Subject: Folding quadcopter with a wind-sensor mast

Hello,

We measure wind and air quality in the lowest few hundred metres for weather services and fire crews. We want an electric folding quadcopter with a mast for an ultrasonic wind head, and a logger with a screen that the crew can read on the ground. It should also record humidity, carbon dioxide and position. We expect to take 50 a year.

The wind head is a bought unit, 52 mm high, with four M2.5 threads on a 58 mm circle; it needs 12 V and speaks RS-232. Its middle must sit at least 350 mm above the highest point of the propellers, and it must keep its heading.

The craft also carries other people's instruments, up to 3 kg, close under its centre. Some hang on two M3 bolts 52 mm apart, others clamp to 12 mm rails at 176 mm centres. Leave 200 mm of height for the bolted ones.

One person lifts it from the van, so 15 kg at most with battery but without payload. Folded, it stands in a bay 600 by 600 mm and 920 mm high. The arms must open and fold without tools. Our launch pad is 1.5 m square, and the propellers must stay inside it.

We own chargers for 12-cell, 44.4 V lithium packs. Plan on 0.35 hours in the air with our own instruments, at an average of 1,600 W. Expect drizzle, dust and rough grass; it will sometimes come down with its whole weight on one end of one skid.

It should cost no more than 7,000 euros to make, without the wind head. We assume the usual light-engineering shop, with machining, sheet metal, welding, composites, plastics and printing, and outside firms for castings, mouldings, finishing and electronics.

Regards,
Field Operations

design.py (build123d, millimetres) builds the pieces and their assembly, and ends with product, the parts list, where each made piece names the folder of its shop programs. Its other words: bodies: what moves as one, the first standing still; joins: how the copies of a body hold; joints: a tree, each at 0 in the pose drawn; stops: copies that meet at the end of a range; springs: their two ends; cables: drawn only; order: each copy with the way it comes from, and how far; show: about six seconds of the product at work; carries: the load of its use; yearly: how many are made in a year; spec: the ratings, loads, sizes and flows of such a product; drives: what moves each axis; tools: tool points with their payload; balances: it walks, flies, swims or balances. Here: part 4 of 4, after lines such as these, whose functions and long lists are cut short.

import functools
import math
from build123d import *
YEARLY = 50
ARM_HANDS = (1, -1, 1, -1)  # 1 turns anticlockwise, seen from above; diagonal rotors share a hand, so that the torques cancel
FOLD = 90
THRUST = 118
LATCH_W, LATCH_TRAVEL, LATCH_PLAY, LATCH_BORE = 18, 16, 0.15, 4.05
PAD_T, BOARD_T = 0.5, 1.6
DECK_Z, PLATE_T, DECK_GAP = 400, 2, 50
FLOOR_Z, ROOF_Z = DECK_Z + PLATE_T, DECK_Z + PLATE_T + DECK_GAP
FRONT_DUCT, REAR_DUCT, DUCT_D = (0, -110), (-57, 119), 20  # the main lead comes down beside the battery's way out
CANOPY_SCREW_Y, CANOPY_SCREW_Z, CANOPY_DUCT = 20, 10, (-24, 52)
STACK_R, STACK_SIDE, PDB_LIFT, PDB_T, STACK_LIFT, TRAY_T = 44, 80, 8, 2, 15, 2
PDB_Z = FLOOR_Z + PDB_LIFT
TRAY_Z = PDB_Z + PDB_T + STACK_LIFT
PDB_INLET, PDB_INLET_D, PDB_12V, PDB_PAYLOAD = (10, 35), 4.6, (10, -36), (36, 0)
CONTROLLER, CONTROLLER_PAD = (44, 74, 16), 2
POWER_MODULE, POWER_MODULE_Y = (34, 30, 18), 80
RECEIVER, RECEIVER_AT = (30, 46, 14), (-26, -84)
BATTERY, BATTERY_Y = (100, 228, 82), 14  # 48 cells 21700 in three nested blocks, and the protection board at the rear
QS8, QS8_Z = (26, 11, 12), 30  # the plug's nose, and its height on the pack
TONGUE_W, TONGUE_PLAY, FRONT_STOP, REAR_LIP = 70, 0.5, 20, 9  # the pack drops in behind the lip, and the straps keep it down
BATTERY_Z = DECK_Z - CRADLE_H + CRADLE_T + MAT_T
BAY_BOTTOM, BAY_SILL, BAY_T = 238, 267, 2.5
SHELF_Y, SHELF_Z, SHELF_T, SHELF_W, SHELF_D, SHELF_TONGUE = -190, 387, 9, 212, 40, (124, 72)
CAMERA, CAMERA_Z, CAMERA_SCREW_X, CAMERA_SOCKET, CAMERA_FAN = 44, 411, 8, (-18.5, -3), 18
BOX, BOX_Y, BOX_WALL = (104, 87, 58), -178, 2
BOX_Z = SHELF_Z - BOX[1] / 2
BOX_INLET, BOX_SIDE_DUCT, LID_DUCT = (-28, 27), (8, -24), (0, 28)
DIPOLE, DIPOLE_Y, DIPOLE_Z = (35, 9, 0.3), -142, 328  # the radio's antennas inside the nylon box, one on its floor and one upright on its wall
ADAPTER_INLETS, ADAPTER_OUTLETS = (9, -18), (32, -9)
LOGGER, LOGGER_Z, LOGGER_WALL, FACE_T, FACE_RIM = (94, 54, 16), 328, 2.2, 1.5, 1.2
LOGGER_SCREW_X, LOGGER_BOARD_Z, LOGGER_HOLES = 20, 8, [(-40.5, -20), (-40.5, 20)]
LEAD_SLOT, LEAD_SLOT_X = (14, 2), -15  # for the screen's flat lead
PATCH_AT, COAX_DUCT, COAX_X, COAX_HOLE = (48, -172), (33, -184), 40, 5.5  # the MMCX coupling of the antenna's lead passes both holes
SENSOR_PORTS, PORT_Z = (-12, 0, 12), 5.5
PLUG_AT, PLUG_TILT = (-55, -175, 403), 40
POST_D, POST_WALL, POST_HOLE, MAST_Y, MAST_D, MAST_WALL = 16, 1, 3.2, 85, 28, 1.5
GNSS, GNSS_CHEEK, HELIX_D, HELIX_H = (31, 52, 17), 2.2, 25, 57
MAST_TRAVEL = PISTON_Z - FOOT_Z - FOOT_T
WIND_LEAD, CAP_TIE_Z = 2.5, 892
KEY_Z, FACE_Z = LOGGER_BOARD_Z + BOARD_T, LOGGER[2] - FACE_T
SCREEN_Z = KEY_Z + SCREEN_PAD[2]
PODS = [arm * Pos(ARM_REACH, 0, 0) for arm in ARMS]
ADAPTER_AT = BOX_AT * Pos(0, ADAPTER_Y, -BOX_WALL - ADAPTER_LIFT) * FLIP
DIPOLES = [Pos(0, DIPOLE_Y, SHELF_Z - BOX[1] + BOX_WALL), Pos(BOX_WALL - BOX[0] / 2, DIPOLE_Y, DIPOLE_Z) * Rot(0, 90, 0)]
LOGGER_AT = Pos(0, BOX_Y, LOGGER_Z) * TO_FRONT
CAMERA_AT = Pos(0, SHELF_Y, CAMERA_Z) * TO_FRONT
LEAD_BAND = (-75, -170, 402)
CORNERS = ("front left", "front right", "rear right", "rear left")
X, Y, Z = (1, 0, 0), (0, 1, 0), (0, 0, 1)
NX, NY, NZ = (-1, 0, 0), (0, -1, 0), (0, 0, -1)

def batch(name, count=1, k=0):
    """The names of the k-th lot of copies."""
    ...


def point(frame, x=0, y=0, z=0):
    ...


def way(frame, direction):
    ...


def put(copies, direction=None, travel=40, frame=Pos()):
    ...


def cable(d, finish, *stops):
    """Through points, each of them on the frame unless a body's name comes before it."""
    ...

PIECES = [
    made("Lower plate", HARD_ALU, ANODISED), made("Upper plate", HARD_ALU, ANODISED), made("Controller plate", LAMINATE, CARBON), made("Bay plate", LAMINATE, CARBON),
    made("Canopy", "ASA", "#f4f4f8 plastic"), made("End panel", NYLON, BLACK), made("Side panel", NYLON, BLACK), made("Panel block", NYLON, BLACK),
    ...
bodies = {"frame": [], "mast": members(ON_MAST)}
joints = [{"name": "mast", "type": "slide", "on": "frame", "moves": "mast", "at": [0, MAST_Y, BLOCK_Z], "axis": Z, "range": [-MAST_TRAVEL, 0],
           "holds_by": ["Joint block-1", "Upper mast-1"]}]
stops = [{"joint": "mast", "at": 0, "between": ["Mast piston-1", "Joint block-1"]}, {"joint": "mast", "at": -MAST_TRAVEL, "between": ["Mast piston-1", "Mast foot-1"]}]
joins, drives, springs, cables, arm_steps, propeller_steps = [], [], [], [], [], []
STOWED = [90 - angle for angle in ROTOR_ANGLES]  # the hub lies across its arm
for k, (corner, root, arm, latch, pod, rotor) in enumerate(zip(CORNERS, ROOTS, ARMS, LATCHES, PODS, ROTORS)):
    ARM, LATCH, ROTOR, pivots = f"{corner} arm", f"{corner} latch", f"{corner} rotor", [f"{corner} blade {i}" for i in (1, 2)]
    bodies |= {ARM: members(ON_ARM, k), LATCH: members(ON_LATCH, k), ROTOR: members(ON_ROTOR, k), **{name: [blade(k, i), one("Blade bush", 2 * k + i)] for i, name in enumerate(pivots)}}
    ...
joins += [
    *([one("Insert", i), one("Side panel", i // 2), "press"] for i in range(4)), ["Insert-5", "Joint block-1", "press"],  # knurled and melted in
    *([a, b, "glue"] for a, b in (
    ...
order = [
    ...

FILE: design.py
    put("@upper mast", Z, 40), put("@block", Z, 200), put("Post screw-1", NY, 20), put(batch("Mast clamp washer", 2), X, 15), put(batch("Mast clamp screw", 2), X, 30),
    put("Satellite receiver-1", Z, 20), put("Helical antenna-1", Z, 20), put("@head", Z, 40), put("Tip pin-1", NY, 20), {"put": ["Cap tie-1"], "in_place": "tied"},
    put(["Payload plug-1", "Plug sheath-1"], Z, 30), {"put": ["Lead band-1"], "in_place": "threaded"},
    {"put": ["Battery-1"], "path": [[0, 0, REAR_LIP - 2], [0, 250, 0]]}, {"put": batch("Battery strap", 2), "in_place": "threaded"}, put("Battery plug-1", Y, 20),
    *propeller_steps,
]

# Rail 44.4 V (50.4 V at most), 36 A in hover, 200 A peak: battery with its fuse, anti-spark plug, power module, distribution board, by 8 AWG.
#   Each motor: its speed controller board, by a 12 AWG pair from an XT60 socket with its own 60 A fuse, and three bullet connectors; no brake, no encoder.
#   The board's shunt cuts each pulse at 57 A in a phase (3 N m, 50 A from the rail), its thermistor derates it, and it governs the speed to 6300 rpm.
#   Each lamp: from its speed controller board. The spare XT60 on the shelf: for a payload, 10 A, fused.
# Rail 5 V 3 A: power module to flight controller, which feeds the satellite receiver and sends each speed controller its pulse.
# Rail 12 V 2 A: converter on the distribution board, by twin leads to the adapter board and the radio link unit, which feeds the camera.
#   The link unit lies between metal plates: two coaxial leads run to its antennas in the sensor box, which look down and to the sides.
# Rail 5 V 0.5 A: regulator on the adapter board, to the logger and its sensors; each gas sensor has a bus of its own. The wind head takes 12 V and RS-232 there.
# The adapter board's four sockets all differ: JST XH 2 for 12 V, PH 2 for 5 V, PH 4 for the wind head, PH 3 for the logger's data.
# The small leads have two to six cores in one sheath
# An aircraft has no stop button: a radio switch disarms the motors, and the anti-spark plug isolates the battery.
WIND_TURNS = [(-11, -13, 920), (-20, -12, 911), (-14, 4, 903), (0, 14, 901), (11, 9, 903), (14.3, 0, 896), (14.3, 0, 880), (4, -9, 846), (-7, -3, 818), (-3, 8, 800), (9, 12, 785)]
WIND_SLACK = [(27, 0, 751), (2, -16, 722), (-27, 0, 692), (-14, 18, 675), (8, 18, 662), (21, 0, 648), (10, -22, 636), (-14, -24, 627), (-30, -2, 617), (-22, 25, 611),
              (2, 33, 600), (21, 9, 586), (14, -14, 570), (-12, -19, 561), (-30, -6, 571), (-24, 8, 587), (-17, -14, 590), (-21, -31, 568), (-21, -32, 560)]
DUCT_X, DUCT_Y = CANOPY_DUCT
PORTS_Z, PORT_X, LID_Z, LID_Y = TRAY_Z + 15, CONTROLLER[0] / 2 - 1, BOX_Z + LID_DUCT[1], BOX_Y + BOX[2]
PDB_TOP = PDB_Z + PDB_T
SIDE_Y, SIDE_Z = BOX_Y - BOX_SIDE_DUCT[1], BOX_Z + BOX_SIDE_DUCT[0]


def into_box(x):
    """Down the front duct, and through the lid to the adapter board."""
    return [(x, FRONT_DUCT[1] + 9, 415), (x, FRONT_DUCT[1] + 4, FLOOR_Z), (x, FRONT_DUCT[1] + 3, 383), (x, LID_Y, LID_Z), (2 * x, LID_Y - 22, 362),
            point(ADAPTER_AT, math.copysign(ADAPTER_INLETS[0], x), ADAPTER_INLETS[1], BOARD_T + 6)]


for x, finish in ((3.5, "red rubber"), (-3.5, "black rubber")):
    end, side, lane = BATTERY_Y + BATTERY[1] / 2, REAR_DUCT[0], REAR_DUCT[1] + x
    cables.append(cable(6, finish, *((2 * x, end + y, BATTERY_Z + QS8_Z + QS8[1] / 2) for y in (-QS8[2], 18)), (2 * x - 8, end + 39 + x, 341), (x - 28, end + 47 + x, 344),
                        (side + 8, end + 39 + x, 350 + x), (side, end + 22, 357 + x), (side, lane + 8, 373 + x / 2), (side, lane, DECK_Z - 8), (side, lane, FLOOR_Z),
                        (side + 6, lane, 415), (side + 19, lane - 1, 421), (-21, lane - 2, 419), (x - 6, lane - 9, 414), (x, POWER_MODULE_Y + POWER_MODULE[1] / 2, 412)))
    cables.append(cable(6, finish, (3 * x, POWER_MODULE_Y - POWER_MODULE[1] / 2, 415), (3 * x, 50, 421), (math.copysign(PDB_INLET[0], x), PDB_INLET[1], PDB_TOP + 3)))
for k, finish in enumerate(("black rubber", "red rubber")):
    cables.append(cable(1.5, finish, point(ADAPTER_AT, -ADAPTER_OUTLETS[0], ADAPTER_OUTLETS[1] + 1 - 2 * k, BOARD_T + 6), (-40, SIDE_Y, SIDE_Z + 2 * k - 1),
                        (-BOX[0] / 2, SIDE_Y, SIDE_Z + 2 * k - 1), (-64, -160, 350 + 2 * k),
                        (-67, -174, 342 + 2 * k), (-61, -186, 331 + 3 * k), point(LOGGER_AT, -LOGGER[0] / 2 - 4.5, 2 * k - 1, KEY_Z + 2)))
for y, way_out in zip(SENSOR_PORTS, ([(60, -182, 316), (71, -175, 321), (66, -165, 324), (58, -162, 322)], [(60, -182, 329), (69, -175, 335), (66, -168, 354), (57, -164, 366)],
                                     [(58, -181, 342), (65, -170, 347), (61, SIDE_Y, SIDE_Z), (BOX[0] / 2 - 8, SIDE_Y, SIDE_Z), point(ADAPTER_AT, *ADAPTER_OUTLETS, BOARD_T + 6)])):
    run = [point(LOGGER_AT, LOGGER[0] / 2 - 4, y, PORT_Z), point(LOGGER_AT, LOGGER[0] / 2 + 3, y, PORT_Z), *way_out]
    cables += [cable(1.6, "#24408e plastic", *((p[0], p[1], p[2] + s) for p in run)) for s in (-1, 1)]
cables += [
    *(cable(1.6, "#24408e plastic", (62 + s, SHELF_Y + 19, SHELF_Z - 4), (65 + s, -165, 380), (65, -162 + s, 374), (60, -160 + s, 372)) for s in (-1, 1)),
    cable(1.5, "grey rubber", point(LOGGER_AT, COAX_X, LOGGER[1] / 2 - 6, PORT_Z), point(LOGGER_AT, COAX_X, LOGGER[1] / 2 + 3, PORT_Z), (36, -186, 369), (*COAX_DUCT, SHELF_Z),
          (*COAX_DUCT, SHELF_Z + SHELF_T), (PATCH_AT[0] - 10, -180, 401)),
    cable(0.3, "#c8862c plastic", *(point(LOGGER_AT, LEAD_SLOT_X + x, 0, z) for x, z in (  # the screen's flat lead, through the slot to its socket
        (-4, SCREEN_Z), (-1, KEY_Z + 0.5), (0, KEY_Z - 0.8), (1, LOGGER_BOARD_Z - 0.7), (5, LOGGER_BOARD_Z - 1.2)))),
    cable(4, "gold", (*COAX_DUCT, SHELF_Z), (*COAX_DUCT, SHELF_Z + SHELF_T)),  # the antenna's MMCX plug on the logger's pigtail
    cable(WIND_LEAD, "black rubber", *(("mast", (x, MAST_Y + y, z)) for x, y, z in WIND_TURNS), *((x, MAST_Y + y, z) for x, y, z in WIND_SLACK), (DUCT_X + 2, DUCT_Y, 540),
          (DUCT_X + 2, DUCT_Y, ROOF_Z), (-40, 36, 438), (-52, 0, 434), (-40, -48, 434), (-8, -84, 428), *into_box(-2)),
    cable(3.2, "black rubber", (-8, GNSS[1] / 2, 628), (-20, 40, 620), (-28, 50, 603), (-46, DUCT_Y, 582), (-42, DUCT_Y, 568), (DUCT_X - 4, DUCT_Y, 553), (DUCT_X - 2, DUCT_Y, 535),
          (DUCT_X - 2, DUCT_Y, ROOF_Z), (-36, 34, 446), (-33, 17, PORTS_Z), (-PORT_X, 13, PORTS_Z)),
    # the keyed couplings of the receiver's lead and the wind head's, which pass the canopy's hole
    cable(6, "black rubber", (-42, DUCT_Y, 568), (-36, DUCT_Y, 561), (DUCT_X - 4, DUCT_Y, 553)),
    cable(6, "grey plastic", (DUCT_X + 3, DUCT_Y + 1, 560), (DUCT_X + 2, DUCT_Y, 540)),
    cable(2.5, "grey rubber", (POWER_MODULE[0] / 2 - 1, POWER_MODULE_Y, 415), (30, 72, 420), (38, 40, 436), (33, 17, PORTS_Z), (PORT_X, 13, PORTS_Z)),
    cable(2.5, "grey rubber", (-PORT_X, -13, PORTS_Z), (-34, -18, PORTS_Z), (-46, -44, 440), (-52, -68, 420), (RECEIVER_AT[0] - RECEIVER[0] / 2 + 1, -75, 411)),
    cable(3.2, "red rubber", (-PDB_12V[0], PDB_12V[1], PDB_TOP + 6), (-9, -48, 422), (-2, -66, 414), (RECEIVER_AT[0] + RECEIVER[0] / 2 - 1, -75, 411)),
    cable(3.2, "red rubber", (*PDB_12V, PDB_TOP + 6), (9, -48, 422), (5, -84, 420), *into_box(2)),
    cable(3.5, "grey rubber", *(point(CAMERA_AT, *CAMERA_SOCKET, z) for z in (4, -5)), (-24, -175, 407), (-38, -165, 404), (-60, -157, 402), (-70, -147, 399), (-73, -141, 388),
          (-70, -130, 376), (-50, -111, 372), (-14, -110, 380), (-4.5, FRONT_DUCT[1] - 1, DECK_Z - 4), (-4.5, FRONT_DUCT[1] - 1, FLOOR_Z + 2), (-5, -103, 412),
          (RECEIVER_AT[0] + RECEIVER[0] / 2 - 1, -93, 411)),
    cable(6, "#2c2c2e plastic", (*PDB_PAYLOAD, PDB_TOP + 3), (39, -8, 419), (46, -19, 424), (49, -23, 432), (51, -34, 444), (42, -56, 446), (22, -86, 432), (5, -110, 415),
          (2, FRONT_DUCT[1] - 3, DECK_Z), (-8, -112, 376), (-40, -110, 360), (-64, -122, 352),
          (-84, -140, 354), (-103, -152, 364), (-113, -162, 384), (-106, -168, 402), (-90, -170, 404), LEAD_BAND, (LEAD_BAND[0] + 4, *LEAD_BAND[1:]), (-62, -174, 400), PLUG_AT),
]
for x, dipole, way_down in zip((-2, -3.5), DIPOLES, ([(-2, -128, 345), (0, -128, 310)], [(-22, -127, 348), (-43, -129, 332)])):
    cables.append(cable(1.13, "black rubber", (4 * x - 8, RECEIVER_AT[1] - RECEIVER[1] / 2, 411), (3 * x - 7, -114, 413 + x), (x - 3, -115, 411 + x), (x, -115, FLOOR_Z), (x, -117, 388),
                        (x, -117, LID_Z + 8), (x, LID_Y, LID_Z + 4.5), (x - 5, -127, LID_Z - 2), *way_down, point(dipole, 0, 7, 1), point(dipole, 0, 0, DIPOLE[2] + 0.5)))

FOLDING = {f"{corner} {name}": angle for corner, stowed in zip(CORNERS, STOWED) for name, angle in (("latch", LATCH_TRAVEL), ("rotor", stowed), ("blade 1", 90), ("blade 2", -90))}

product = {
    "name": "Folding quadcopter with wind-sensor mast",
    "yearly": YEARLY,
    "pieces": {name: entry for piece in PIECES for name, entry in piece.items()},
    "bodies": bodies, "joins": joins, "joints": joints, "stops": stops, "drives": drives, "springs": springs, "cables": cables, "order": order,
    "tools": [{"on": "Bay plate-1", "at": [0, 0, BAY_BOTTOM], "payload_kg": 3}],  # under the crossbar, between the legs and below the centre of mass
    "carries": [{"on": batch("Bay plate", 2), "newtons": 30}, {"on": batch("Rail", 2), "newtons": 30}],
    "balances": True,
    "show": [{"move": {f"{corner} rotor": hand * 1080 for corner, hand in zip(CORNERS, ARM_HANDS)}, "seconds": 3, "steady": True},
             {"move": {**FOLDING, **{f"{corner} rotor": hand * 1080 + stowed for corner, hand, stowed in zip(CORNERS, ARM_HANDS, STOWED)}}, "seconds": 1},
             {"move": {"mast": -MAST_TRAVEL, **{f"{corner} arm": FOLD for corner in CORNERS}}, "seconds": 1.2},
             {"move": {"mast": 0, **{f"{corner} arm": 0 for corner in CORNERS}}, "seconds": 1.2},
             {"move": {name: 0 for name in FOLDING if "rotor" not in name}, "seconds": 0.6}],
    "spec": {"grams": 11500, "volts": 44.4, "watts": 1600, "run_hours": 0.35,
             "loads": [{"on": "Propeller hub-1", "newtons": THRUST, "way": way(PODS[0], Z)}]},
}
